Subject: Tray for 2.5-inch hot-swap drives

Hello,

Our next server needs a hot-swap drive tray. Technicians change drives from the aisle with the machine running, one hand and no tools. Fitting a drive into the tray is bench work. We need 300,000 a year; it is a cheap product, so cost matters.

It carries one SFF-8201 drive, up to 15 mm high, using its M3 side holes, and comes with its fixings. All up, without the drive: 35 g at most.

The bay is fixed. It is 77.6 mm wide between sheet-metal walls and 16.1 mm high; its guides leave 0.2 to 0.5 mm above and below a tray 15.4 mm high. The left wall has a slot at mid-height, 10 mm high and 8 mm long, starting 1 mm behind the front edge, with 3 mm free beyond the wall's inner face. The mated drive's connector end lies 122.3 mm behind that edge. On a locked tray, nothing may stand more than 15 mm in front of it.

The connector takes up to 25 N and parts within 4 mm. Seating a drive should need no more than 20 N by hand. A 50 N tug at a locked tray must not free it, and anyone should see from the aisle whether a tray is locked.

Two backplane LEDs must show at the front right. They sit 35.9 mm right of the drive's centre, 0.3 and 3.8 mm above mid-height, and 2.4 mm behind the connector end.

The drive gives off 9 W; its cooling air enters through the tray's front, with a 15 K rise. Keep at least a quarter of the front open. The front must also screen radio noise, with vents no more than 5 mm across and contact to the metal above and below. The drive's body must be earthed before its connector mates.

Drives reach 60 °C. Plastics should be UL 94 V-0.

Regards,
Server hardware purchasing

# The design

**What 77.6 × 16.1 mm leaves**

I measure x from the tray's left side, y back from its front and z from mid-height. A drive may be 70.1 mm wide. With 0.5 mm of side play and glide strips standing 0.3 mm proud on both sides, the body is 76.5 mm wide. That leaves 6.4 mm for both rails and all the metal beside the drive.

Height is tighter. A 15 mm drive in a 15.4 mm frame has 0.2 mm above and below, so there is no room for a plastic floor or lid. The frame is a U: front block and two rails, open at the connector. The drive closes the U and stiffens it.

The load cases are 25 N at the connector, 50 N at the locked grip, and handling of the empty tray.

**Choices weighed**

| Question | Chosen | Alternative | Why it loses |
|---|---|---|---|
| Body | Open moulded U | Steel floor, 0.5 mm | 70 × 100 × 0.5 mm × 7.85 g/cm³ = 27 g of the 35 g |
| Frame material | PC-ABS | Die-cast zinc | Rails of 6 × 15.4 × 110 mm are 10 cm³, or 67 g; still 45 g with a third cut away |
| Drive fixing | Four M3 screws | Snap-in pins | Would not clamp the earthing metal or tie the soft rails to the drive |
| Seating | Cam lever | Straight push and a catch | The hand supplies all 25 N; the limit is 20 N |
| Lights | Light pipe | LEDs on the tray | Needs a circuit and another connector |
| Screen | Sprung sheet | Metallised plastic | A rigid face cannot follow a gap of 0.2 to 0.5 mm |

**A lever that pushes both ways**

The slot is in the left wall, so the lever pivots at the left, at x = 5.8, y = 6.6 mm. With the tray home, the bay's edge lies at y = 5.6 mm and the slot starts at 6.6 mm.

- *In:* a claw, 8.5 mm from the pivot, enters the slot and presses on its front edge. The grip is 57.9 mm from the pivot. The hand force is 25 × 8.5 / 57.9 = 3.7 N, plus 0.7 N against the lever spring.
- *Out:* a heel bears on the bay's front edge. At 75° it has moved the tray 5.1 mm.
- *Back in:* the claw stands 2.7 mm out of the rail and catches the slot's edge from 5.4 mm out at full side play, or 5.9 mm with none. Both exceed 5.1 mm, so at nominal sizes the lever alone reseats an ejected tray; tolerances have yet to be added.

A torsion spring round the pivot throws the lever out on release, so an unlocked tray is plain to see. It has 0.7 mm wire, a 3.5 mm mean diameter and 7.4 turns, giving 190,000 × 0.7⁴ / (64 × 3.5 × 7.4) = 27.5 N mm per radian. Wound by 85° with the lever shut, it gives 41 N mm.

**Holding a 50 N tug**

The tug at the grip and the bay's reaction on the claw both try to open the lever. The hook therefore carries 50 × (57.9 + 7.3) / 59.8 = 55 N.

- Hook: it overlaps its ledge by 1.5 mm. Its root is 1.6 × 7.2 mm, so bending is 55 × 1.85 / 3.07 = 33 MPa, plus 5 MPa of tension. PBT-GF30 breaks at about 110 MPa.
- Ledge: it hangs on a 1.1 mm wall, 9.8 mm high, beside an air passage: 55 × 1.65 / 1.98 + 5 = 51 MPa, before the block's top and bottom help. PC-ABS yields at about 55 MPa, less when warm, so this is the weak link.
- Claw: its neck is about 2 × 9 mm, 50 × 2.75 / 6 + 3 = 26 MPa, easy for glass-filled PBT.

The latch rocks on a pin in the grip. Pinching it through 12.5° of its 16° frees the hook. A small coil spring returns it; I estimate a pinch of 3 to 5 N. When the lever shuts, the hook's ramp rides over a slanted ledge. A tongue on the lever enters an air passage and lifts the free end level, so the hook finds its window.

**Air and radio noise through one face**

Nine watts at 15 K need 9 / (1.2 × 1005 × 15) = 0.5 l/s. The lever's honeycomb is the narrowest stage of the front: nine columns, each worth two cells of 20.5 mm², give 369 mm², 31% of the 76.5 × 15.4 mm face. Three passages in the block follow, then a plenum that spreads the air over 48 holes, 3.3 mm square, in the shield. Past a 15 mm drive the bay leaves only 1.1 × 70.1 = 77 mm².

The shield is 0.1 mm spring steel with five bowed fingers above and five below. They stand 0.8 mm proud, so the bay presses them 0.3 to 0.6 mm. Cheeks run back along the drive, under the front screws.

**Earth first, then the connector**

A 0.2 mm spring plate lies between left rail and drive. Its tongues pass through windows and reach 1.1 mm beyond the rail. The wall is 0.3 to 0.8 mm away, so they touch at either limit of side play. The rear pair touches long before the connector arrives.

**Rails, screws and light**

The left rail is 2.6 mm thick. The right is 3.4 mm because it also holds the 1.3 mm light pipe. Screw heads are sunk 0.55 mm (left) and 1.25 mm (right). The M3 × 4.5 screws enter the drive 2.15 to 2.25 mm.

The light pipe's two rods pass above the screw recesses, then spread to sit behind the film on the front post.

**Pieces at 300,000 a year**

| Piece | Material | Process and what it asks |
|---|---|---|
| Frame | PC-ABS V0 | Injection moulding: 0.5° draft, holes in line with slides |
| Lever | PBT-GF30 V0 | Injection moulding along the honeycomb: webs of 1 to 1.4 mm, core pins for bores |
| Latch | PBT-GF30 V0 | Injection moulding: parted at half height |
| Light pipe | Clear PC V0 | Polished mould: gentle bends, gate on a tie, off the light's way |
| Shield, grounding spring | 301 stainless | Progressive dies: one thickness, holes clear of bends |
| Lever and latch springs | 301 stainless | Coiled wire |
| Pivot and latch pins | C10C steel, phosphated | Cold heading: small heads |
| Film; label and glide strips | PC; PET | Die-cut, adhesive back, rounded corners |
| Four M3 screws | Nickel-plated steel | Bought |

**Order of assembly**

1. Slide the light pipe's noses into the post and snap in its tail.
2. Hook the grounding spring into the left rail at the rear and snap in its front.
3. Push the shield over the block; its right cheek covers part of the pipe.
4. Separately, fit spring, latch, pin and label to the lever.
5. Lay the torsion spring in the frame, offer up the lever open, with the spring almost free, and press in the pivot pin.
6. Stick on film and glide strips; pack with the screws.

**Check against the request**

| Target | Verdict |
|---|---|
| Drive 70.1 wide, 15 mm high, M3 holes | Height and holes met, screws 2.15 to 2.25 mm deep; the 70.1 mm seat has no clearance for the widest drive, so the frame's tolerance must be worked out |
| Bay 77.6 × 16.1 mm | Met: 77.1 mm over the strips, 15.4 mm body; fingers flex |
| Slot 10 × 8 mm, 3 mm free beyond | Met: claw 9 mm high, at most 2.4 mm past the wall's face |
| Connector end at 122.3 mm | Met: 127.9 − 5.6 |
| 15 mm in front of the edge, locked | Met: 12.6 mm |
| Connector parts within 4 mm | Met: 5.1 mm |
| Seating, 20 N | To be tested: 4.4 N before friction and the latch's ramp |
| Tug, 50 N | Not shown: the wall that carries the ledge has little margin even when cool; it must be thickened into the air passage, then tested |
| One hand, no tools; lock state visible | Met: pinch, swing, pull; lever springs out |
| LEDs visible at the front | To be tested for brightness; pipe ends 0.8 mm from the LEDs |
| A quarter of the front open | Met: 31% |
| 9 W at 15 K | To be tested with the server's fans, once the pressure lost past the drive is calculated |
| Vents up to 5 mm | Met: 3.3 mm square, under 4.5 mm corner to corner |
| Screening | Missed at the sides, where plastic strips lie open; the rest to be tested: at each clip the contact is broken for 8 mm, more than a vent may measure, so clips and notches must be narrowed first |
| Earth before connector | Met: rear tongues touch about 88 mm before home, the connector within 4 mm |
| 60 °C | To be tested, clamped to a warm drive |
| V-0 plastics | Not shown: frame, lever, latch and pipe are V-0 grades, but need that rating at their thinnest walls; the films' rating is open, and rated grades must be found |
| 35 g | Met: 26 g with screws |
| Cheap | Not costed: prices of tools and pieces are needed |

The first and third of these weak spots must be mended; the others stay open:
- Plastic strips about 3 mm wide at both sides of the shield are not screened. The shield needs sprung tongues that reach the bay's side walls through both rails; their number, and windows that clear the light pipe and leave the rails strong enough, have to be worked out.
- The latch is moulded in the lever's PBT-GF30 V0, because acetal, though tougher and more slippery, is not V-0. Wear on the ledge has to be tested.
- Without a drive the rails are soft; I estimate they yield to 2.5 N (left) and 4.2 N (right) at the tip. A finger can press harder, so both must be strengthened, with the left one's front window moved off the screw hole, or empty trays need a spacer, which the buyer has yet to be asked about.
- The screws seat on 1.2 to 1.5 mm of plastic, so tightening stays near 0.25 N m; what creep at 60 °C leaves of the clamping is to be tested.
- Fingers pressed beyond about 0.7 mm would begin to set; the bay's 0.6 mm must be checked with tolerances.

The model that follows still has a shield without side tongues and with 8 mm notches, a thin ledge wall and soft rails. I will not release it until the shield and the wall are mended, and the rails are strengthened or a spacer is agreed.

design.py (build123d, millimetres) builds the pieces and their assembly, and ends with product, the parts list, where each made piece names the folder of its shop programs. Its other words: bodies: what moves as one, the first standing still; joins: how the copies of a body hold; joints: a tree, each at 0 in the pose drawn; after: joints that move first; holds_by: the pair that keeps a setting, or hand, or load; flexible: thin and springy; stops: copies that meet at the end of a range; springs: their two ends; order: each copy with the way it comes from, and how far; show: about six seconds of the product at work; stands: false if it is held, hung or bolted down; mounted: what a wall, door or bench holds; beside: lies by the product; part_of: the larger machine; yearly: how many are made in a year; spec: the ratings, loads, sizes and flows of such a product; turn: leaves its place by turning; tools: tool points with their payload.

FILE: design.py
"""2.5-inch hot-swap drive tray. In its pieces x runs across from the left rail, y back from the front, z from half height."""
from math import cos, radians, sin, tan

from build123d import *


# Frame; pairs are limits, from and to
WIDTH, LENGTH, HEIGHT = 76.5, 130, 15.4
TOP = HEIGHT / 2
LEFT_IN, RIGHT_IN = 2.6, 73.1  # SFF-8201: with spring and cheeks they leave 70.1, the most that a drive is wide
PAD_Y, PAD_T = 108, 0.2  # stands in for both cheeks at the rear screws
DRAFT, EDGE_R, CORNER_R, TAIL_R = 0.5, 0.3, 0.5, 1.2
PRESS, PLAY, PIN_PLAY = 0.02, 0.2, 0.15  # fits; a knurl gives the grip
BLOCK_X, BLOCK_Y, BLOCK_BEVEL = (10.2, 67.5), (6.75, 19.4), 2.4
RAIL_NOSE, POST_X = 12, 70.5
SEAT_Y, SEAT_Z, SEAT_BEVEL = 11, 6.9, 0.9  # sunken seat of the shield
TROUGH_Y, TROUGH_Z = 15.2, 5.9  # room for the fingers' tips to sink
SCREW_Y, SCREW_PITCH, SCREW_Z = 37.3, 76.6, -4.5  # SFF-8201: M3 side holes, 3 above the base of a 15 mm drive
SCREW_HOLES = [(SCREW_Y, SCREW_Z), (SCREW_Y + SCREW_PITCH, SCREW_Z)]
SCREW_CLEAR, SINK_D, SINK_DEPTH = 3.4, 5.2, (0.7, 1.4)  # SFF-8201: the screws enter the drive 2.15 to 2.25, of 3 at most
FORK_Y, FORK_Z = 119, (-3.2, 3.2)
WINDOW_Y, WINDOW_Z, TONGUE_PITCH = (32.4, 50), (-1, 5.4), 55
SIGHT_Y, SIGHT_Z, SIGHT_FLOOR, RIB_Y = (4.4, 21.2), (-5.6, 5.6), 74.7, 7  # window over the light pipe, and the nose of its rib
TUNNEL_X, TUNNEL_Z, TUNNEL_Y = (71.8, 75), (0.7, 5.2), 24.6  # one for each rod; rib and both bars run on into the rail
PANEL_Y, PANEL_Z, PANEL_DEPTH = (69.8, 106), (-2.8, 5.6), 0.5
VENT_X, VENT_W, VENT_H, VENT_PITCH, VENTS = 37.2, 16.7, 9.8, 17.8, 3  # air passages of the front block, over 40% of the face
PLENUM_X, PLENUM_W, PLENUM_H, PLENUM_Y = 39.6, 61.2, 11, 16.2  # spreads the air over the shield's holes
HOOK_ROOM, LEDGE_X, LEDGE_LEAD = ((64.4, 70.4), (8.2, 15)), 66.3, 0.7  # the hook catches behind this ledge
REBATES = [((72, 74.5), y) for y in ((24, 33.8), (49, 100))]  # here the light pipe's channel is open below
CORINGS, ROOF = [HOOK_ROOM, *REBATES], 5

# Hinge
PIVOT, EAR_R, EAR_Z = (5.8, 6.6), 3.8, 5.9
PIN_D, PIN_L, PIN_HEAD_D, PIN_HEAD_H = 2, 15.3, 3.8, 0.5  # its head lies flush in the upper ear
KNUCKLE_R, KNUCKLE_Z, COLLAR_D = 3.3, EAR_Z - PIN_PLAY, 2.8  # the pin is pressed until its collar meets the knuckle
OPEN, CLAW_BACK, STOP_PAD = 75, 150, (4.8, 6.4)  # the claw's back meets the knuckle's flank
CLAW_R, CLAW_Y, CLAW_H = 8.5, 6.6, 9  # stands 2.7 out of the rail and catches the bay's edge from further out than the heel leaves it
WIRE, COIL_R, COIL_PITCH, COIL_TURNS, LEG = 0.7, 1.75, 0.75, 7, 4  # torsion spring, 41 N mm with the lever shut
LEVER_LEG, FRAME_LEG, PRELOAD = -25, 0, 10  # degrees
COIL_SWEEP = 360 * COIL_TURNS + 180 + LEVER_LEG - FRAME_LEG
COIL_H = COIL_PITCH * COIL_SWEEP / 360
CRADLE_Z, LEG_GROOVE = 3.5, 1.2  # seat of the coil and of its leg

# Lever
LEVER_L, LEVER_T, LEVER_PARTING = 69.8, 6.6, 0.5
HEEL = [(0.4, 6.3), (0.2, 5.6), (1.8, 2), (0, 1.2), (0, 0)]  # its lip pushes the tray 5 out of a bay whose edge is 1 thick
GRIP_ROOT, GRIP_NOSE, GRIP_Y, GRIP_Z, GRIP_CROWN = (60.6, 68.8), (61.4, 66), -7, 6, 20
FIELD_X, FIELD_Z, FIELD_DEPTH, FIELD_RIM = (9.4, 60.4), 6.6, 0.7, 0.5
CELL_X, CELL_PITCH, CELL_COLUMNS = 13.8, (5.4, 6), 9
CELL_W, CELL_FLAT, CELL_H = 5.3, 2.9, 5
COMB_BACK = 3
POCKET_X, POCKET_Y, POCKET_Z = 62, -6, 5.3
STOP_T, STOP_Y = 1.2, -3  # ribs that flank the spring and stop the paddle
GUIDE_X, GUIDE_T, GUIDE_L, GUIDE_LEAD = 60.9, 1.2, 2.5, 1.1  # enters an air passage and lifts the closing lever level

# Latch
LATCH_H, PADDLE_X, PADDLE_Y, LIP_X, LIP_T = 10, (66.6, 68.4), -5.2, 70.1, 1.2
LATCH_PIVOT, LATCH_SWING, HUB_R = (65.2, 1.5), 16, 2.1
BARB, HOOK_T, HOOK_TIP, HOOK_Y, TAIL_Y = 1.8, 1.6, 0.8, (8.55, 11.6), (4.2, 5.6)
HOOK_H, HOOK_LAND, HOOK_LEAD = 7.2, 0.3, 0.8  # lower than its window, so that it clears the sill when the lever sags
LATCH_PIN_L, LATCH_PIN_HEAD = 14.3, 3.2
SPRING_Y, SPRING_D, SPRING_WIRE, SPRING_FREE, SPIGOT_L = -3.1, 4.2, 0.45, 6.8, 1.8
SPRING_L = PADDLE_X[0] - POCKET_X

# Light pipe
PIPE_T, PIPE_Y, PIPE_BEND, PIPE_BEND_R = 1.3, (1.2, 129.5), (23, 32.5), 12
NOSE_T, NOSE_Y = 1.8, (8, 16)  # the noses flare, and end centred behind the film
RODS = [((-4.8, -1.5), (-0.7, 1.3)), ((1.5, 4.8), (2.8, 4.8))]  # each rod's edges at its nose and along the rail
TIES, TIE_L, PEG_D = (46, 102), 1, 1.2  # short, so that little light crosses; two pegs flank the first
PEG_Z, PEG_PITCH = (RODS[0][1][1] + RODS[1][1][0]) / 2, TIE_L + PEG_D + PLAY
GATE_POCKET_D, GATE_POCKET_DEPTH = 2, 0.6  # in the channel's floor, for the gate's vestige on the first tie, 0.5 proud at most
CHANNEL_X, CHANNEL_SILL, CHANNEL_TAIL = RIGHT_IN + PIPE_T, RODS[0][1][0] - PLAY, 99
CHANNEL_Y = (REBATES[0][1][1] - 1, REBATES[1][1][0] + 0.8)  # where the rail is whole round its front screw
FIN_Y, FIN_H, FIN_BACK, FIN_LAND = (121, 124), 0.9, 0.5, 0.2  # barbs that ride in on their ramps and snap into grooves of the channel

# Grounding spring; a bent strip is a list of flat lengths and (angle, inside radius)
GROUND_T, GROUND_Y, GROUND_Z = 0.2, (32, 117.5), (-7.4, 4.7)
GROUND_WAIST, GROUND_PAD = -2, 75
TONGUE_ROOT, TONGUE_Z = 48.4, [(-0.7, 1.2), (2.8, 4.7)]
TONGUE = [0.4, (-22, 0.8), 9.3, (45, 2), 3.5]
FOOT, FOOT_W, FOOT_SLIT, FOOT_BARB, FOOT_BARB_L = [7, (-80, 0.8), 1.7], 3, 1, 0.5, 1.1  # a barbed fork
FOOT_SLOT, FOOT_STEP = (23.8, 24.8), 1.5  # it snaps behind the step of this slot in the rail
CATCH, CATCH_Y, TOE_L, TOE_W = [(90, 1.2), 0.9], (107.5, 111.5), 1.5, 0.8  # a tab whose toe hooks the rear end to the rail
CATCH_SLOT_H = 1.5

# Shield
SHIELD_T, SHIELD_R, CHEEK_BEND = 0.1, 0.6, 0.9
SHIELD_X = (LEFT_IN + GROUND_T + RIGHT_IN) / 2
SHIELD_W = RIGHT_IN - LEFT_IN - GROUND_T - 2 * (CHEEK_BEND + SHIELD_T)
SHOULDER = [6.2, (58, SHIELD_R), 0.2]
FINGER, FINGER_X, FINGER_STEP = [2.6, (48, 1.5), 3.1], (2.9, SHIELD_X + SHIELD_W / 2), 18.2  # 0.8 proud; the bay presses it 0.3 to 0.6
CLIP, CLIP_W = [(90 - SHOULDER[1][0], SHIELD_R), 2.1], 5.4
NOTCH_W, NOTCH_Y, NOTCH_PITCH, NOTCHES = 8, (14, 19), 16, 4
NOTCH_X = [sum(FINGER_X) / 2 + (i - (NOTCHES - 1) / 2) * NOTCH_PITCH for i in range(NOTCHES)]
LUG_W, LUG_Y, LUG_H = 2.2, (17.4, 18.1), 0.45
EYE_W, EYE_Y = LUG_W + 2 * PLAY, (LUG_Y[0] - PLAY, LUG_Y[1] + PLAY)
CHEEK, CHEEK_H, CHEEK_R = [SHIELD_W / 2, (90, CHEEK_BEND), 21.4], 14.4, 1.5
CHEEK_NECK, CHEEK_RELIEF = 11, 0.6
HOLE_W, HOLE_PITCH, HOLES = 3.3, 3.8, (16, 3)  # square vents, 43% of the face

# Films: width, height, thickness
LABEL, LABEL_X = (6, 11.6, 0.2), 4.1
FILM, FILM_X = (4.2, 13.6, 0.25), 73.5
GLIDE, GLIDE_RIGHT_Y, GLIDE_Z, GLIDE_SUNK = (34.8, 4.4, 0.5), 40.4, 2.6, 0.2
GLIDE_LEFT_Y, GLIDE_RAMP = 68.7, 1.5  # moulded ramps lead the bay's edge over the strips' ends
FILM_R, FILM_GAP = 0.5, 0.3

SCREW_D, SCREW_L, SCREW_HEAD, SCREW_RIM, SCREW_CONE = 3, 4.5, 5, 0.25, 0.6
SPARE_AT, SPARE_PITCH = (89.8, 23.5), 8.5


def polar(centre, r, angle):
    return centre[0] + r * cos(radians(angle)), centre[1] + r * sin(radians(angle))


def across(y):
    """The plane at y, with x and z as its axes; it looks to the front."""
    return Plane.XZ.offset(-y)


def patch(u, v, r=0, mode=Mode.ADD):
    """Draws a rectangle between two pairs of limits."""
    with Locations((sum(u) / 2, sum(v) / 2)):
        size = u[1] - u[0], v[1] - v[0]
        if r:
            RectangleRounded(*size, r, mode=mode)
        else:
            Rectangle(*size, mode=mode)


def outline(*points):
    """Draws a polygon through points that run anticlockwise."""
    Polygon(*points, align=None)


def revolved(profile):
    """The solid that a profile of points (r, z) makes about z."""
    with BuildPart() as solid:
        with BuildSketch(Plane.XZ):
            outline(*profile)
        revolve(axis=Axis.Z)
    return solid.part


def recess(film):
    """Draws the recess round a film."""
    RectangleRounded(film[0] + FILM_GAP, film[1] + FILM_GAP, FILM_R)


def bent(start, heading, steps, t):
    """The section of a strip of thickness t whose middle line leaves start along heading."""
    sides, at = ([], []), start
    for step in steps:
        if isinstance(step, tuple):
            angle, r = step[0], step[1] + t / 2
            side = 90 if angle > 0 else -90
            centre = polar(at, r, heading + side)
            marks = [(polar(centre, r, heading - side + a), heading + a) for a in (0, angle / 2, angle)]
        else:
            marks = [(at, heading), (polar(at, step, heading), heading)]
        for edges, way in zip(sides, (90, -90)):
            points = [polar(p, t / 2, h + way) for p, h in marks]
            edges.append(Edge.make_three_point_arc(*points) if len(points) == 3 else Edge.make_line(*points))
        at, heading = marks[-1]
    ends = [Edge.make_line(sides[0][k] @ s, sides[1][k] @ s) for k, s in ((0, 0), (-1, 1))]
    return Face(Wire([*sides[1], ends[1], *sides[0][::-1], ends[0]]))


def leg_tip(heading, side):
    """Where a leg of the torsion spring ends, seen from above."""
    return polar(polar(PIVOT, COIL_R, heading + side), LEG, heading)


def frame_body():
    """Rails, front block and post, with draft from half height."""
    with BuildPart() as body:
        with BuildSketch() as plan:
            outline((0, RAIL_NOSE), (BLOCK_X[0] - BLOCK_BEVEL, RAIL_NOSE), (BLOCK_X[0], RAIL_NOSE - BLOCK_BEVEL), (BLOCK_X[0], BLOCK_Y[0]),
                    (BLOCK_X[1], BLOCK_Y[0]), (POST_X, 0), (WIDTH, 0), (WIDTH, LENGTH), (RIGHT_IN - PAD_T, LENGTH),
                    (RIGHT_IN - PAD_T, PAD_Y), (RIGHT_IN, PAD_Y - 1), (RIGHT_IN, BLOCK_Y[1]), (LEFT_IN, BLOCK_Y[1]), (LEFT_IN, LENGTH), (0, LENGTH))
            fillet([plan.vertices().sort_by_distance(corner)[0] for corner in ((0, RAIL_NOSE), (WIDTH, 0))], CORNER_R)
            fillet([plan.vertices().sort_by_distance((x, BLOCK_Y[1]))[0] for x in (LEFT_IN, RIGHT_IN)], CHEEK_BEND)
        extrude(amount=TOP)
        draft(body.faces().filter_by(Axis.Z, reverse=True), Plane.XY, DRAFT)
        fillet(body.edges().group_by(Axis.Z)[-1].group_by(Axis.Y)[-1], TAIL_R)
        rims = body.edges().group_by(Axis.Z)[-1].filter_by(Axis.Y)
        fillet([e for e in rims if not 1 < e.center().X < WIDTH - 1], EDGE_R)
        mirror(about=Plane.XY)
    return body.part


def coring(x, y):
    """A pocket in the underside of the frame."""
    with BuildPart() as pocket:
        with BuildSketch(Plane.XY.offset(-TOP)):
            patch(x, y, CORNER_R)
        extrude(amount=TOP + ROOF, taper=DRAFT)
    return pocket.part


def coil_gap():
    """The cradle in the knuckle that holds the torsion spring on the pin's axis, with a groove for its leg."""
    with BuildPart() as gap:
        with BuildSketch():
            with Locations(PIVOT):
                Circle(COIL_R + WIRE / 2 + PIN_PLAY)
            patch((PIVOT[0] - EAR_R, PIVOT[0] + EAR_R), (0, BLOCK_Y[0]))
        extrude(amount=TOP, both=True)
        leg_x, leg_y = leg_tip(FRAME_LEG, 90)
        with BuildSketch(Plane.XY.offset(LEG_GROOVE - CRADLE_Z)):
            patch((PIVOT[0], leg_x + PLAY), (0, leg_y + WIRE / 2))
        extrude(amount=-TOP)
        with BuildSketch(across(RAIL_NOSE)):
            patch((0, 2 * BLOCK_X[0]), (-CRADLE_Z, CRADLE_Z))
        extrude(amount=RAIL_NOSE + 1, taper=-DRAFT, mode=Mode.INTERSECT)
    return gap.part


def tunnels():
    """The ways of the two rods through post and root; the wall between them is the window's rib."""
    with BuildPart() as ways:
        with BuildSketch(Plane.XZ):
            patch(TUNNEL_X, TUNNEL_Z, CORNER_R)
        extrude(amount=-TUNNEL_Y, taper=DRAFT)
        mirror(about=Plane.XY)
    return ways.part


def sight_window():
    """The opening over the light pipes, and the notch before its rib."""
    with BuildPart() as window:
        with BuildSketch(Plane.YZ.offset(WIDTH)):
            patch(SIGHT_Y, SIGHT_Z, CORNER_R)
        extrude(amount=SIGHT_FLOOR - WIDTH, taper=DRAFT)
        with BuildSketch(Plane.YZ.offset(SIGHT_FLOOR)):
            patch((SIGHT_Y[0] + 0.1, RIB_Y), (-2 * TUNNEL_Z[0], 2 * TUNNEL_Z[0]))
        extrude(amount=RIGHT_IN - SIGHT_FLOOR, taper=10)
    return window.part


def screw_seat():
    """Fits the undercut head with a cone and a flat floor, which bears without wedging; z points into the rail."""
    rim, hole, floor = SINK_D / 2, SCREW_CLEAR / 2, SCREW_HEAD / 2 - SCREW_CONE
    return revolved([(0, -2), (rim, -2), (rim, 0), (floor, rim - floor), (hole, rim - floor), (hole, 3), (0, 3)])

def make_frame():
    with BuildPart() as frame:
        add(frame_body())
        # Seats of the shield, with the lugs that hold its clips
        with BuildPart(mode=Mode.PRIVATE) as seat:
            with BuildSketch(Plane.XY.offset(SEAT_Z)):
                patch((LEFT_IN, RIGHT_IN), (SEAT_Y, BLOCK_Y[1] + 1), CORNER_R)
            extrude(amount=1)
            with BuildSketch(Plane.XY.offset(TROUGH_Z)):
                patch((LEFT_IN, RIGHT_IN), (SEAT_Y, TROUGH_Y), CORNER_R)
            extrude(amount=1)
            with BuildSketch(Plane.YZ.offset(LEFT_IN)):
                outline((BLOCK_Y[1] - SEAT_BEVEL, SEAT_Z), (BLOCK_Y[1], SEAT_Z - SEAT_BEVEL), (BLOCK_Y[1], SEAT_Z))
            extrude(amount=RIGHT_IN - LEFT_IN)
            with BuildSketch(*[Plane.YZ.offset(x) for x in NOTCH_X]):
                outline((LUG_Y[0], SEAT_Z), (LUG_Y[1], SEAT_Z), (LUG_Y[0] + 0.2, SEAT_Z + LUG_H), (LUG_Y[0], SEAT_Z + LUG_H))
            extrude(amount=LUG_W / 2, both=True, mode=Mode.SUBTRACT)
            mirror(about=Plane.XY)
        add(seat.part, mode=Mode.SUBTRACT)
        # The claw's pocket, and the knuckle, whose flank stops the open lever
        flank = polar(PIVOT, STOP_PAD[1] + 0.6, CLAW_BACK - OPEN)
        with BuildSketch(Plane.YZ.offset(flank[0])):
            patch((RAIL_NOSE - 1, BLOCK_Y[1] - LEFT_IN), (-CLAW_H / 2 - PLAY, CLAW_H / 2 + PLAY), CORNER_R)
        extrude(amount=-flank[0], taper=-DRAFT, mode=Mode.SUBTRACT)
        with BuildPart() as knuckle:
            with BuildSketch():
                with Locations(PIVOT):
                    Circle(KNUCKLE_R)
                outline(PIVOT, (BLOCK_X[0] + 0.5, BLOCK_Y[0] + 0.2), (BLOCK_X[0] + 0.5, flank[1] + 1), polar(flank, 1, CLAW_BACK - OPEN))
            extrude(amount=KNUCKLE_Z)
            draft(knuckle.faces().filter_by(Axis.Z, reverse=True), Plane.XY, DRAFT)
            mirror(about=Plane.XY)
        with Locations(PIVOT):
            Cylinder((PIN_D - PRESS) / 2, HEIGHT, mode=Mode.SUBTRACT)
        add(coil_gap(), mode=Mode.SUBTRACT)
        # Air passages, corings, and the hook's window; the ledge slants, so that a hook which has not caught is pushed out
        with BuildSketch(across(BLOCK_Y[0])):
            with Locations((VENT_X, 0)), GridLocations(VENT_PITCH, 0, VENTS, 1):
                RectangleRounded(VENT_W, VENT_H, CORNER_R)
        extrude(amount=BLOCK_Y[0] - BLOCK_Y[1], taper=DRAFT, mode=Mode.SUBTRACT)
        with BuildSketch(across(BLOCK_Y[1])):
            with Locations((PLENUM_X, 0)):
                RectangleRounded(PLENUM_W, PLENUM_H, CORNER_R)
        extrude(amount=BLOCK_Y[1] - PLENUM_Y, taper=DRAFT, mode=Mode.SUBTRACT)
        add([coring(*c) for c in CORINGS], mode=Mode.SUBTRACT)
        with BuildSketch(across(0)):
            patch((LEDGE_X, HOOK_ROOM[0][1]), (-ROOF, ROOF))
        extrude(amount=-HOOK_ROOM[1][0] - 0.5, taper=DRAFT, mode=Mode.SUBTRACT)
        with BuildSketch():
            outline((LEDGE_X - LEDGE_LEAD, BLOCK_Y[0]), (LEDGE_X + 0.1, BLOCK_Y[0]), (LEDGE_X + 0.1, HOOK_ROOM[1][0]))
        extrude(amount=ROOF - 0.05, both=True, mode=Mode.SUBTRACT)
        # Both rails: ramps and recess of the glide strip, and sunk screw holes
        for x, way, glide_y, sunk in zip((0, WIDTH), (1, -1), (GLIDE_LEFT_Y, GLIDE_RIGHT_Y), SINK_DEPTH):
            floor, end, high = x + way * GLIDE_SUNK, (GLIDE[0] + FILM_GAP) / 2, GLIDE[2]
            with BuildSketch(Plane.XY.offset(GLIDE_Z)):
                with Locations((floor, glide_y)):
                    outline((0, -end - GLIDE_RAMP), (high, -end), (high, end), (0, end + GLIDE_RAMP), (-high, end), (-high, -end))
            extrude(amount=GLIDE[1] / 2 - FILM_R, both=True)
            with BuildSketch(Plane.YZ.offset(floor)):
                with Locations((glide_y, GLIDE_Z)):
                    recess(GLIDE)
            extrude(amount=-way, mode=Mode.SUBTRACT)
            add([Plane((x + way * sunk, y, z), z_dir=(way, 0, 0)).location * screw_seat() for y, z in SCREW_HOLES], mode=Mode.SUBTRACT)
        # Post: recess of the film, and the tunnels behind it
        with BuildSketch(across(FILM[2])):
            with Locations((FILM_X, 0)):
                recess(FILM)
        extrude(amount=1, mode=Mode.SUBTRACT)
        add(tunnels(), mode=Mode.SUBTRACT)
        # Right rail: window, channel of the light pipe with its pegs, gate pocket and grooves, sunken panel
        add(sight_window(), mode=Mode.SUBTRACT)
        with BuildSketch(Plane.YZ.offset(CHANNEL_X)):
            patch(CHANNEL_Y, (CHANNEL_SILL, ROOF))
            with Locations((TIES[0], PEG_Z)), GridLocations(PEG_PITCH, 0, 2, 1):
                Circle(PEG_D / 2, mode=Mode.SUBTRACT)
        extrude(amount=RIGHT_IN - CHANNEL_X, mode=Mode.SUBTRACT)
        with BuildSketch(Plane.YZ.offset(CHANNEL_X)), Locations((TIES[0], PEG_Z)):
            Circle(GATE_POCKET_D / 2)
            with GridLocations(PEG_PITCH, 0, 2, 1):
                Circle(PEG_D / 2, mode=Mode.SUBTRACT)
        extrude(amount=GATE_POCKET_DEPTH, mode=Mode.SUBTRACT)
        with BuildSketch(across(CHANNEL_TAIL)):
            patch((RIGHT_IN - 1, CHANNEL_X), (CHANNEL_SILL, ROOF))
        extrude(amount=CHANNEL_TAIL - LENGTH, taper=-DRAFT, mode=Mode.SUBTRACT)
        with BuildSketch(across(FIN_Y[0] - 1)):
            patch((RIGHT_IN + FIN_BACK - 0.1, CHANNEL_X), (CHANNEL_SILL - FIN_H, ROOF + FIN_H))
        extrude(amount=FIN_Y[0] - 1 - LENGTH, taper=-DRAFT, mode=Mode.SUBTRACT)
        with BuildSketch(Plane.YZ.offset(WIDTH)):
            patch(PANEL_Y, PANEL_Z)
        extrude(amount=-PANEL_DEPTH, mode=Mode.SUBTRACT)
        # Left rail: windows of the tongues, the fork, and the stepped slots of the spring's foot and catch
        with BuildSketch(Plane.YZ):
            with Locations((0, 0), (TONGUE_PITCH, 0)):
                patch(WINDOW_Y, WINDOW_Z)
            patch((FORK_Y, LENGTH), FORK_Z)
        extrude(amount=LEFT_IN, mode=Mode.SUBTRACT)
        for depth, barb, toe in ((LEFT_IN, PLAY / 2, 0), (FOOT_STEP, FOOT_BARB + PLAY, TOE_L)):
            with BuildSketch(Plane.YZ):
                patch(FOOT_SLOT, (SCREW_Z - FOOT_W / 2 - barb, SCREW_Z + FOOT_W / 2 + barb))
                patch((CATCH_Y[0] - TOE_L, CATCH_Y[1] + toe + PLAY), (GROUND_Z[1], GROUND_Z[1] + CATCH_SLOT_H))
            extrude(amount=depth, mode=Mode.SUBTRACT)
    return frame.part


def latch_pocket():
    """The latch's room in the grip, open to the rear and to the right."""
    with BuildPart() as pocket:
        with BuildSketch(across(POCKET_Y)):
            patch((POCKET_X, LEVER_L + 2), (-POCKET_Z, POCKET_Z))
        extrude(amount=POCKET_Y - LEVER_T - 1, taper=-DRAFT)
    return pocket.part


def lever_bores():
    """The stepped bores of the pivot pin, from above, and of the latch pin, from below."""
    with BuildPart() as bores:
        for d, floor in ((PIN_HEAD_D + 2 * PIN_PLAY, TOP - PIN_HEAD_H - PLAY), (COLLAR_D + PIN_PLAY, 0), (PIN_D + PIN_PLAY, -TOP)):
            with BuildSketch(Plane.XY.offset(floor)), Locations(PIVOT):
                Circle(d / 2)
            extrude(amount=TOP - floor)
        for d, depth in ((LATCH_PIN_HEAD + PLAY, PIN_HEAD_H), (PIN_D - PRESS, LATCH_PIN_L + PLAY)):
            with BuildSketch(Plane.XY.offset(-TOP)), Locations(LATCH_PIVOT):
                Circle(d / 2)
            extrude(amount=depth)
    return bores.part


def make_lever():
    bore = KNUCKLE_R + 0.25
    wall_x = PIVOT[0] - bore
    with BuildPart() as lever:
        # Outline from above, trimmed to the outline from the side
        with BuildSketch() as plan:
            outline(*HEEL, (GRIP_ROOT[0], 0), (GRIP_NOSE[0], GRIP_Y), (GRIP_NOSE[1], GRIP_Y), (GRIP_ROOT[1], 0), (LEVER_L - PLAY, 0),
                    (LEVER_L, LEVER_PARTING), (BLOCK_X[1] - 2 * PLAY, LEVER_T), PIVOT, polar(PIVOT, EAR_R, 165))
            fillet([plan.vertices().sort_by_distance(corner)[0] for corner in HEEL[1:]], CORNER_R)
            with Locations(PIVOT):
                Circle(EAR_R)
            fillet(plan.vertices().sort_by_distance(polar(PIVOT, EAR_R, 0))[0], 2 * EDGE_R)
        extrude(amount=TOP, both=True)
        with BuildSketch(Plane.YZ):
            with BuildLine():
                rear = PIVOT[1] + EAR_R + 1
                Polyline((rear, 0), (rear, TOP - rear * tan(radians(DRAFT))), (LEVER_PARTING, TOP))
                RadiusArc((LEVER_PARTING, TOP), (GRIP_Y, GRIP_Z), -GRIP_CROWN)
                Line((GRIP_Y, GRIP_Z), (GRIP_Y, 0))
                mirror(about=Plane.XZ)
            make_face()
        extrude(amount=LEVER_L, mode=Mode.INTERSECT)
        fillet(lever.edges().group_by(Axis.Y)[0], CORNER_R)
        # Hollow back between the ears, the wall round the knuckle, and the claw
        with BuildSketch(across(COMB_BACK)):
            patch((wall_x, FIELD_X[1] - FIELD_RIM), (-EAR_Z, EAR_Z))
        extrude(amount=-2 * EAR_R, taper=-DRAFT, mode=Mode.SUBTRACT)
        with BuildSketch():
            patch((wall_x - 0.5, PIVOT[0]), (COMB_BACK - 0.5, PIVOT[1]))
            with Locations(PIVOT):
                Circle(bore, mode=Mode.SUBTRACT)
        extrude(amount=EAR_Z + 0.5, both=True)
        with BuildSketch():
            outline(PIVOT, polar(PIVOT, CLAW_R, 90), polar(PIVOT, CLAW_R, 175))
        extrude(amount=EAR_Z, both=True, mode=Mode.SUBTRACT)
        with BuildSketch():
            outline((PIVOT[0] - CLAW_R, CLAW_Y), (0, CLAW_Y), (HEEL[1][0] + PLAY, HEEL[1][1]), (wall_x - 0.2, HEEL[1][1]), polar(PIVOT, bore + 0.3, CLAW_BACK + 5),
                    *[polar(PIVOT, r, CLAW_BACK) for r in STOP_PAD], polar(PIVOT, CLAW_R, 165))
        extrude(amount=CLAW_H / 2, both=True)
        with BuildSketch(Plane.YZ.offset(GUIDE_X)):
            root, nose = VENT_H / 2 - PIN_PLAY, LEVER_T + GUIDE_L
            outline((LEVER_T, -root), (LEVER_T + 0.5, -root), (nose, GUIDE_LEAD - root), (nose, root - GUIDE_LEAD), (LEVER_T + 0.5, root), (LEVER_T, root))
        extrude(amount=GUIDE_T / 2, both=True)
        # Sunken honeycomb, and the label's recess
        with BuildSketch(Plane.XZ):
            patch(FIELD_X, (-FIELD_Z, FIELD_Z))
        extrude(amount=-FIELD_DEPTH, taper=DRAFT, mode=Mode.SUBTRACT)
        with BuildSketch(Plane.XZ):
            with Locations(*[(CELL_X + i * CELL_PITCH[0], (j - i % 2 / 2) * CELL_PITCH[1])
                             for i in range(-1, CELL_COLUMNS) for j in range(i % 2 - 1, 2)]):
                outline((CELL_W / 2, 0), (CELL_FLAT / 2, CELL_H / 2), (-CELL_FLAT / 2, CELL_H / 2),
                        (-CELL_W / 2, 0), (-CELL_FLAT / 2, -CELL_H / 2), (CELL_FLAT / 2, -CELL_H / 2))
            patch((FIELD_X[0] + FIELD_RIM, FIELD_X[1] - FIELD_RIM), (FIELD_RIM - FIELD_Z, FIELD_Z - FIELD_RIM), mode=Mode.INTERSECT)
        extrude(amount=-COMB_BACK, taper=DRAFT, mode=Mode.SUBTRACT)
        with BuildSketch(Plane.XZ):
            with Locations((LABEL_X, 0)):
                recess(LABEL)
        extrude(amount=-LABEL[2], mode=Mode.SUBTRACT)
        # Latch pocket with the paddle's stops, and the bores of both pins
        add(latch_pocket(), mode=Mode.SUBTRACT)
        stop_x = polar(polar(LATCH_PIVOT, PADDLE_X[0] - LATCH_PIVOT[0], -LATCH_SWING), LATCH_PIVOT[1] - PADDLE_Y, -90 - LATCH_SWING)[0]
        with BuildSketch(across(POCKET_Y)):
            with GridLocations(0, SPRING_D + STOP_T + 2 * PLAY, 1, 2):
                patch((POCKET_X - 0.5, stop_x), (-STOP_T / 2, STOP_T / 2))
        extrude(amount=POCKET_Y - STOP_Y)
        add(lever_bores(), mode=Mode.SUBTRACT)
    return lever.part


def make_latch():
    """A rocker: paddle in front of its pin, hook behind it, and a tail that rests on the pocket's wall."""
    left, right = PADDLE_X
    hub_x, hub_front, hub_rear = LATCH_PIVOT[0] - HUB_R, LATCH_PIVOT[1] - HUB_R, LATCH_PIVOT[1] + HUB_R
    with BuildPart() as latch:
        with BuildSketch() as plan:
            outline((left, PADDLE_Y), (LIP_X, PADDLE_Y), (LIP_X, PADDLE_Y + LIP_T), (right, PADDLE_Y + LIP_T + 0.3), (right, LATCH_PIVOT[1]),
                    (left + HOOK_T, HOOK_Y[0]), (left + HOOK_TIP, HOOK_Y[1]), (left, HOOK_Y[1]), (left - BARB, HOOK_Y[0] + HOOK_LAND), (left - BARB, HOOK_Y[0]),
                    (left, HOOK_Y[0]), (left, hub_rear), (hub_x + 1.2, hub_rear), (POCKET_X, TAIL_Y[1]), (POCKET_X, TAIL_Y[0]), (hub_x, hub_rear - 0.8),
                    (hub_x, hub_front), (left, hub_front))
            fillet(plan.vertices().sort_by_distance((hub_x, hub_front))[0], HUB_R)
        extrude(amount=LATCH_H / 2)
        draft(latch.faces().filter_by(Axis.Z, reverse=True), Plane.XY, DRAFT)
        fillet([e for e in latch.edges() if e.center().Y < 0 and e.center().X > left + 0.5 and e.center().Z > 0.1], EDGE_R)
        with BuildSketch(Plane.YZ):
            outline((hub_rear, LATCH_H / 2), (hub_rear + 1, HOOK_H / 2), (HOOK_Y[0] + HOOK_LAND, HOOK_H / 2),
                    (HOOK_Y[1], HOOK_H / 2 - HOOK_LEAD), (HOOK_Y[1], LATCH_H / 2))
        extrude(amount=WIDTH, mode=Mode.SUBTRACT)
        mirror(about=Plane.XY)
        with BuildSketch(Plane.YZ.offset(left + PLAY)):
            with Locations((SPRING_Y, 0)):
                Circle(SPRING_D / 2 - SPRING_WIRE - PLAY)
        extrude(amount=-SPIGOT_L - PLAY, taper=10)
        with Locations(LATCH_PIVOT):
            Cylinder((PIN_D + PIN_PLAY) / 2, LATCH_H, mode=Mode.SUBTRACT)
    return latch.part


def make_light_pipe():
    """Lies flat: x along the rail, y up it."""
    with BuildPart() as pipe:
        with BuildSketch() as plan:
            for nose, run in RODS:
                low, high = ([(PIPE_Y[0], a), (PIPE_BEND[0], a), (PIPE_BEND[1], b), (PIPE_Y[1], b)] for a, b in zip(nose, run))
                outline(*low, *high[::-1])
            fillet([v for v in plan.vertices() if PIPE_Y[0] + 1 < v.X < PIPE_Y[1] - 1], PIPE_BEND_R)
            with Locations(*[(y, PEG_Z) for y in TIES]):
                Rectangle(TIE_L, 3)
        extrude(amount=PIPE_T)
        with BuildSketch(Plane.XZ.offset(-RODS[1][0][0])):
            outline((PIPE_Y[0], 0), (PIPE_Y[0], PIPE_T - NOSE_T), (NOSE_Y[0], PIPE_T - NOSE_T), (NOSE_Y[1], 0))
        flare = extrude(amount=RODS[1][0][0] - RODS[1][0][1])
        mirror(flare, about=Plane.XZ)
        with BuildSketch(Plane.YZ.offset(FIN_Y[0])):
            edge = RODS[1][1][1]
            outline((edge, FIN_BACK), (edge + FIN_H, FIN_BACK), (edge + FIN_H, FIN_BACK + FIN_LAND), (edge + PLAY, PIPE_T), (edge, PIPE_T))
        fin = extrude(amount=FIN_Y[1] - FIN_Y[0])
        mirror(fin, about=across(PEG_Z))
    return pipe.part


def vent_holes():
    return [(PLENUM_X + p.position.X, p.position.Y) for p in GridLocations(HOLE_PITCH, HOLE_PITCH, *HOLES).local_locations]


def make_shield():
    middle = BLOCK_Y[1] + SHIELD_T / 2
    with BuildPart() as shield:
        # Five bowed fingers, tied at the front, and a clip in each notch between them
        with BuildSketch(Plane.YZ.offset(FINGER_X[0])):
            add(bent((middle, 0), 90, SHOULDER + FINGER, SHIELD_T))
        extrude(amount=FINGER_X[1] - FINGER_X[0])
        with BuildSketch():
            patch((0, SHIELD_X - SHIELD_W / 2), (FINGER_STEP, middle + 1))
        extrude(amount=HEIGHT, mode=Mode.SUBTRACT)
        with BuildSketch(Plane.XY.offset(SHOULDER[0])):
            with Locations(*[(x, 0) for x in NOTCH_X]):
                patch((-NOTCH_W / 2, NOTCH_W / 2), NOTCH_Y, EDGE_R)
        extrude(amount=4, mode=Mode.SUBTRACT)
        with BuildSketch(*[Plane.YZ.offset(x) for x in NOTCH_X]):
            add(bent((middle, 0), 90, SHOULDER + CLIP, SHIELD_T))
        extrude(amount=CLIP_W / 2, both=True)
        with BuildSketch(Plane.XY.offset(SHOULDER[0])):
            with Locations(*[(x, 0) for x in NOTCH_X]):
                patch((-EYE_W / 2, EYE_W / 2), EYE_Y)
        extrude(amount=2, mode=Mode.SUBTRACT)
        mirror(about=Plane.XY)
        # Cheeks, which the front screws clamp to the drive
        with BuildPart(mode=Mode.PRIVATE) as cheeks:
            with BuildSketch():
                add(bent((SHIELD_X, middle), 0, CHEEK, SHIELD_T))
            extrude(amount=CHEEK_H / 2, both=True)
            start = BLOCK_Y[1] + SHIELD_T + CHEEK_BEND
            with BuildSketch(Plane.YZ):
                patch((BLOCK_Y[1], start + 2), (-CHEEK_NECK / 2, CHEEK_NECK / 2))
                patch((start + CHEEK_RELIEF, start + CHEEK[2]), (-CHEEK_H / 2, CHEEK_H / 2), CHEEK_R)
                with Locations(SCREW_HOLES[0]):
                    Circle(SCREW_CLEAR / 2, mode=Mode.SUBTRACT)
            extrude(amount=WIDTH, mode=Mode.INTERSECT)
            mirror(about=Plane.YZ.offset(SHIELD_X))
        add(cheeks.part)
        with BuildSketch(across(middle)):
            with Locations(*vent_holes()):
                RectangleRounded(HOLE_W, HOLE_W, CORNER_R)
        extrude(amount=SHIELD_T, both=True, mode=Mode.SUBTRACT)
    return shield.part


def ground_outline():
    """The grounding spring's plate without its tongues, as (y, z, corner radius)."""
    (front, rear), (low, high), root = GROUND_Y, GROUND_Z, TONGUE_ROOT + TONGUE_PITCH
    return [(front, low, 1), (rear, low, 1), (rear, high, 1.5), (root, high, 0), (root, GROUND_WAIST, 0.4), (GROUND_PAD, GROUND_WAIST, 0.4),
            (GROUND_PAD, high, 1.5), (TONGUE_ROOT, high, 0), (TONGUE_ROOT, GROUND_WAIST, 0.4), (front, GROUND_WAIST, 1)]

def make_ground_spring():
    with BuildPart() as spring:
        with BuildSketch(Plane.YZ) as plate:
            outline(*[p[:2] for p in ground_outline()])
            for y, z, r in ground_outline():
                if r:
                    fillet(plate.vertices().sort_by_distance((y, z))[0], r)
            with Locations(*SCREW_HOLES):
                Circle(SCREW_CLEAR / 2, mode=Mode.SUBTRACT)
        extrude(amount=GROUND_T)
        for low, high in TONGUE_Z:
            with BuildSketch(Plane.XY.offset(low)):
                with Locations((0, 0), (0, TONGUE_PITCH)):
                    add(bent((GROUND_T / 2, TONGUE_ROOT), -90, TONGUE, GROUND_T))
            extrude(amount=high - low, dir=(0, 0, 1))
        with BuildSketch(Plane.XY.offset(SCREW_Z)):
            add(bent((GROUND_T / 2, GROUND_Y[0]), -90, FOOT, GROUND_T))
        extrude(amount=FOOT_W / 2, both=True)
        tip = spring.faces().filter_by(lambda f: f.center().Y < FOOT_SLOT[1]).sort_by(Axis.X)[0]
        with BuildSketch(Plane(tip.center(), x_dir=-tip.normal_at(), z_dir=tip.normal_at().cross(Axis.Z.direction))):
            outline((0, -FOOT_W / 2), (FOOT_BARB_L, -FOOT_W / 2 - FOOT_BARB), (FOOT_BARB_L, FOOT_W / 2 + FOOT_BARB), (0, FOOT_W / 2))
        extrude(amount=GROUND_T / 2, both=True)
        with BuildSketch(Plane.YZ):
            patch((0, GROUND_Y[0]), (SCREW_Z - FOOT_SLIT / 2, SCREW_Z + FOOT_SLIT / 2), EDGE_R)
        extrude(amount=LEFT_IN, both=True, mode=Mode.SUBTRACT)
        with BuildSketch(across(CATCH_Y[0])):
            add(bent((GROUND_T / 2, GROUND_Z[1]), 90, CATCH, GROUND_T))
        catch = extrude(amount=CATCH_Y[1] - CATCH_Y[0], dir=(0, 1, 0)).bounding_box()
        with BuildSketch(Plane.XY.offset(catch.max.Z)):
            patch((catch.min.X, catch.min.X + TOE_W), (CATCH_Y[1], CATCH_Y[1] + TOE_L))
        extrude(amount=-GROUND_T)
    return spring.part


def make_lever_spring():
    """About the pivot; wound from the frame's leg up to the lever's."""
    with BuildPart() as spring:
        with BuildLine() as path:
            coil = Helix(COIL_PITCH, COIL_H, COIL_R, mode=Mode.PRIVATE).rotate(Axis.Z, FRAME_LEG + 90)
            add(coil)
            Line(coil @ 0 - (coil % 0) * LEG, coil @ 0)
            Line(coil @ 1, coil @ 1 + (coil % 1) * LEG)
        with BuildSketch(Plane(coil @ 0 - (coil % 0) * LEG, z_dir=coil % 0)):
            Circle(WIRE / 2)
        sweep(path=path.wire())
    return spring.part


def make_latch_spring():
    with BuildPart() as spring:
        with BuildSketch():
            Circle(SPRING_D / 2)
            Circle(SPRING_D / 2 - SPRING_WIRE, mode=Mode.SUBTRACT)
        extrude(amount=SPRING_L)
    return spring.part


def pin_profile(head_d, length, collar=0):
    """A chamfered pin that hangs from the top of its head."""
    r, head, under = PIN_D / 2, head_d / 2, -PIN_HEAD_H
    neck = [(r, under - collar), (COLLAR_D / 2, under - collar), (COLLAR_D / 2, under)] if collar else [(r, under)]
    return [(0, -length), (r - 0.2, -length), (r, 0.3 - length), *neck, (head, under), (head, -0.2), (head - 0.2, 0), (0, 0)]


PIVOT_PIN, LATCH_PIN = pin_profile(PIN_HEAD_D, PIN_L, TOP - PIN_HEAD_H - KNUCKLE_Z), pin_profile(LATCH_PIN_HEAD, LATCH_PIN_L)


def make_pivot_pin():
    return revolved(PIVOT_PIN)


def make_latch_pin():
    return revolved(LATCH_PIN)


def cut_film(width, height, thickness):
    with BuildPart() as film:
        with BuildSketch():
            RectangleRounded(width, height, FILM_R)
        extrude(amount=thickness)
    return film.part


def make_label():
    return cut_film(*LABEL)


def make_indicator_film():
    return cut_film(*FILM)


def make_glide_strip():
    return cut_film(*GLIDE)


def make_drive_screw():
    """M3 with an undercut countersunk head, which lies on z = 0."""
    r, head, neck = SCREW_D / 2, SCREW_HEAD / 2, SCREW_RIM + SCREW_CONE
    with BuildPart() as screw:
        with BuildSketch(Plane.XZ):
            outline((0, 0), (head, 0), (head, SCREW_RIM), (head - SCREW_CONE, neck), (r, neck), (r, SCREW_L - 0.3), (r - 0.3, SCREW_L), (0, SCREW_L))
        revolve(axis=Axis.Z)
        with BuildSketch():
            with PolarLocations(0, 2, angular_range=180):
                Rectangle(2.6, 0.6)  # cross recess
        extrude(amount=1.2, mode=Mode.SUBTRACT)
    return screw.part


LIFT = bent((0, 0), 90, SHOULDER + FINGER, SHIELD_T).bounding_box().max.Y
TRAY = Pos(0, 0, LIFT)

if __name__ == "__main__":
    glide, screw = make_glide_strip(), make_drive_screw()
    assembly = Compound(children=[
        TRAY * make_frame(),  # Frame-1
        TRAY * Plane.YZ.offset(CHANNEL_X - PIPE_T).location * make_light_pipe(),  # Light pipe-1
        TRAY * Pos(LEFT_IN, 0, 0) * make_ground_spring(),  # Grounding spring-1
        TRAY * make_shield(),  # EMI shield-1
        TRAY * make_lever(),  # Lever-1
        TRAY * Pos(*PIVOT, TOP) * make_pivot_pin(),  # Pivot pin-1
        TRAY * Pos(*PIVOT, -COIL_H / 2) * make_lever_spring(),  # Lever spring-1
        TRAY * make_latch(),  # Latch-1
        TRAY * Pos(*LATCH_PIVOT, -TOP) * Rot(180, 0, 0) * make_latch_pin(),  # Latch pin-1
        TRAY * Pos(POCKET_X, SPRING_Y, 0) * Rot(0, 90, 0) * make_latch_spring(),  # Latch spring-1
        TRAY * Pos(LABEL_X, LABEL[2], 0) * Rot(90, 0, 0) * make_label(),  # Label-1
        TRAY * Pos(FILM_X, FILM[2], 0) * Rot(90, 0, 0) * make_indicator_film(),  # Indicator film-1
        TRAY * Pos(WIDTH - GLIDE_SUNK, GLIDE_RIGHT_Y, GLIDE_Z) * Plane.YZ.location * glide,  # Glide strip-1
        TRAY * Pos(GLIDE_SUNK - GLIDE[2], GLIDE_LEFT_Y, GLIDE_Z) * Plane.YZ.location * glide,  # Glide strip-2
        *[Pos(SPARE_AT[0], SPARE_AT[1] + i * SPARE_PITCH, 0) * screw for i in range(4)],  # Drive screw
    ])

SCREWS = [f"Drive screw-{i}" for i in (1, 2, 3, 4)]
product = {
    "name": "2.5-inch hot-swap drive tray",
    "yearly": 300000,
    "part_of": "server",
    "pieces": {
        "Frame": {"folder": "frame", "material": "PC-ABS V0", "finish": "#5b5c69 plastic"},
        "Lever": {"folder": "lever", "material": "PBT-GF30 V0", "finish": "#5b5c69 plastic"},
        "Latch": {"folder": "latch", "material": "PBT-GF30 V0", "finish": "#22c41e plastic"},
        "Light pipe": {"folder": "light_pipe", "material": "PC V0", "finish": "clear"},
        "EMI shield": {"folder": "shield", "material": "stainless spring steel 301", "finish": "stainless steel", "flexible": True},
        "Grounding spring": {"folder": "ground_spring", "material": "stainless spring steel 301", "finish": "stainless steel", "flexible": True},
        "Pivot pin": {"folder": "pivot_pin", "material": "cold-heading steel C10C", "finish": "dark grey phosphated steel"},
        "Lever spring": {"folder": "lever_spring", "material": "stainless spring steel 301", "finish": "stainless steel", "flexible": True},
        "Latch spring": {"folder": "latch_spring", "material": "stainless spring steel 301", "finish": "stainless steel"},
        "Latch pin": {"folder": "latch_pin", "material": "cold-heading steel C10C", "finish": "dark grey phosphated steel"},
        "Label": {"folder": "label", "material": "PET", "finish": "#e4f4c8 plastic"},
        "Indicator film": {"folder": "indicator_film", "material": "PC", "finish": "#3a3f46 plastic"},  # two clear symbols in its dark print pass the light
        "Glide strip": {"folder": "glide_strip", "material": "PET", "finish": "#8f91a0 plastic"},
        "Drive screw": {"bought": f"countersunk screw M3 x {SCREW_L}, head {SCREW_HEAD}, cross recess, nickel-plated", "material": "steel", "finish": "nickel", "grams": 0.3,
                        "threads": [{"male": True, "d": SCREW_D, "pitch": 0.5, "from": [0, 0, 1.3], "to": [0, 0, SCREW_L]}]},
    },
    "bodies": {"frame": ["Frame-1"], "lever": ["Lever-1", "Label-1", "Latch pin-1", "Latch spring-1"], "latch": ["Latch-1"]},
    "joins": [["Light pipe-1", "Frame-1", "snap"], ["EMI shield-1", "Frame-1", "snap"], ["Grounding spring-1", "Frame-1", "snap"], ["Pivot pin-1", "Frame-1", "press"],
              ["Latch pin-1", "Lever-1", "press"], ["Label-1", "Lever-1", "glue"], ["Indicator film-1", "Frame-1", "glue"],
              ["Glide strip-1", "Frame-1", "glue"], ["Glide strip-2", "Frame-1", "glue"]],
    "joints": [
        {"name": "lever", "type": "hinge", "on": "frame", "moves": "lever", "at": [*PIVOT, LIFT], "axis": [0, 0, -1], "range": [0, OPEN],
         "after": {"latch": LATCH_SWING}, "holds_by": ["Latch-1", "Frame-1"]},
        {"name": "latch", "type": "hinge", "on": "lever", "moves": "latch", "at": [*LATCH_PIVOT, LIFT], "axis": [0, 0, -1], "range": [0, LATCH_SWING]},
    ],
    "stops": [{"joint": "lever", "at": 0, "between": ["Lever-1", "Frame-1"]}, {"joint": "lever", "at": OPEN, "between": ["Lever-1", "Frame-1"]},
              {"joint": "latch", "at": 0, "between": ["Latch-1", "Lever-1"]}, {"joint": "latch", "at": LATCH_SWING, "between": ["Latch-1", "Lever-1"]}],
    "springs": [
        {"copy": "Latch spring-1", "from": ["lever", [POCKET_X, SPRING_Y, LIFT]], "to": ["latch", [PADDLE_X[0], SPRING_Y, LIFT]]},
        {"copy": "Lever spring-1", "from": ["frame", [*leg_tip(FRAME_LEG, 90), LIFT - COIL_H / 2]], "to": ["lever", [*leg_tip(LEVER_LEG, -90), LIFT + COIL_H / 2]]},
    ],
    "order": [
        {"put": ["Frame-1"]},
        {"put": ["Light pipe-1"], "turn": {"at": [CHANNEL_X, 9, LIFT], "axis": [0, 0, 1], "angle": 3.2}, "path": [[-1.1, 20, 0], [-10, 0, 0], [0, 0, 20]]},
        {"put": ["Grounding spring-1"], "turn": {"at": [LEFT_IN, GROUND_Y[1], LIFT], "axis": [0, 0, 1], "angle": 1.7}, "path": [[0, -TOE_L, 0], [10, 0, 0], [0, 0, 20]]},
        {"put": ["EMI shield-1"], "path": [[0, 10, 0], [0, 0, 20]]},
        {"put": ["Lever spring-1"], "from": [0, -1, 0], "travel": 15},
        {"group": "handle", "steps": [
            {"put": ["Lever-1"]},
            {"put": ["Latch spring-1"], "from": [1, 0, 0], "travel": 15},
            {"put": ["Latch-1"], "from": [1, 0, 0], "travel": 15},
            {"put": ["Latch pin-1"], "from": [0, 0, -1], "travel": 20},
            {"put": ["Label-1"], "from": [0, -1, 0], "travel": 10}]},
        {"put": ["@handle"], "turn": {"at": [*PIVOT, LIFT], "axis": [0, 0, -1], "angle": OPEN}, "from": [-1, 0, 0], "travel": 20},  # it goes on open, with its spring almost free
        {"put": ["Pivot pin-1"], "from": [0, 0, 1], "travel": 20},
        {"put": ["Indicator film-1"], "from": [0, -1, 0], "travel": 10},
        {"put": ["Glide strip-1"], "from": [1, 0, 0], "travel": 10},
        {"put": ["Glide strip-2"], "from": [-1, 0, 0], "travel": 10},
        {"put": SCREWS, "from": [0, 0, 1], "travel": 20},
    ],
    "show": [{"move": {"latch": LATCH_SWING}, "seconds": 0.7}, {"move": {"lever": OPEN}, "seconds": 1.5}, {"move": {"latch": 0}, "seconds": 0.6},
             {"move": {"lever": 8}, "seconds": 1.5}, {"move": {"latch": LATCH_SWING}, "seconds": 0.4}, {"move": {"lever": 0}, "seconds": 0.6},
             {"move": {"latch": 0}, "seconds": 0.4}],
    "stands": False, "mounted": ["Frame-1"],
    "beside": SCREWS,
    "spec": {
        "mates": [["Frame-1", "drive 2.5 bay"]],
        "swap": {"pull": [0, -1, 0], "grip": "Lever-1", "release": "latch", "tools": False},
        "grams": 26,
        "loads": [{"on": "Lever-1", "newtons": 50, "way": [0, -1, 0], "at": [sum(GRIP_NOSE) / 2, GRIP_Y, LIFT]}],  # a tug at the latched grip
        "air": {"in": [0, -1, 0], "watts": 9, "rise": 15},  # the watts are the drive's, and the fans are the server's
    },
}
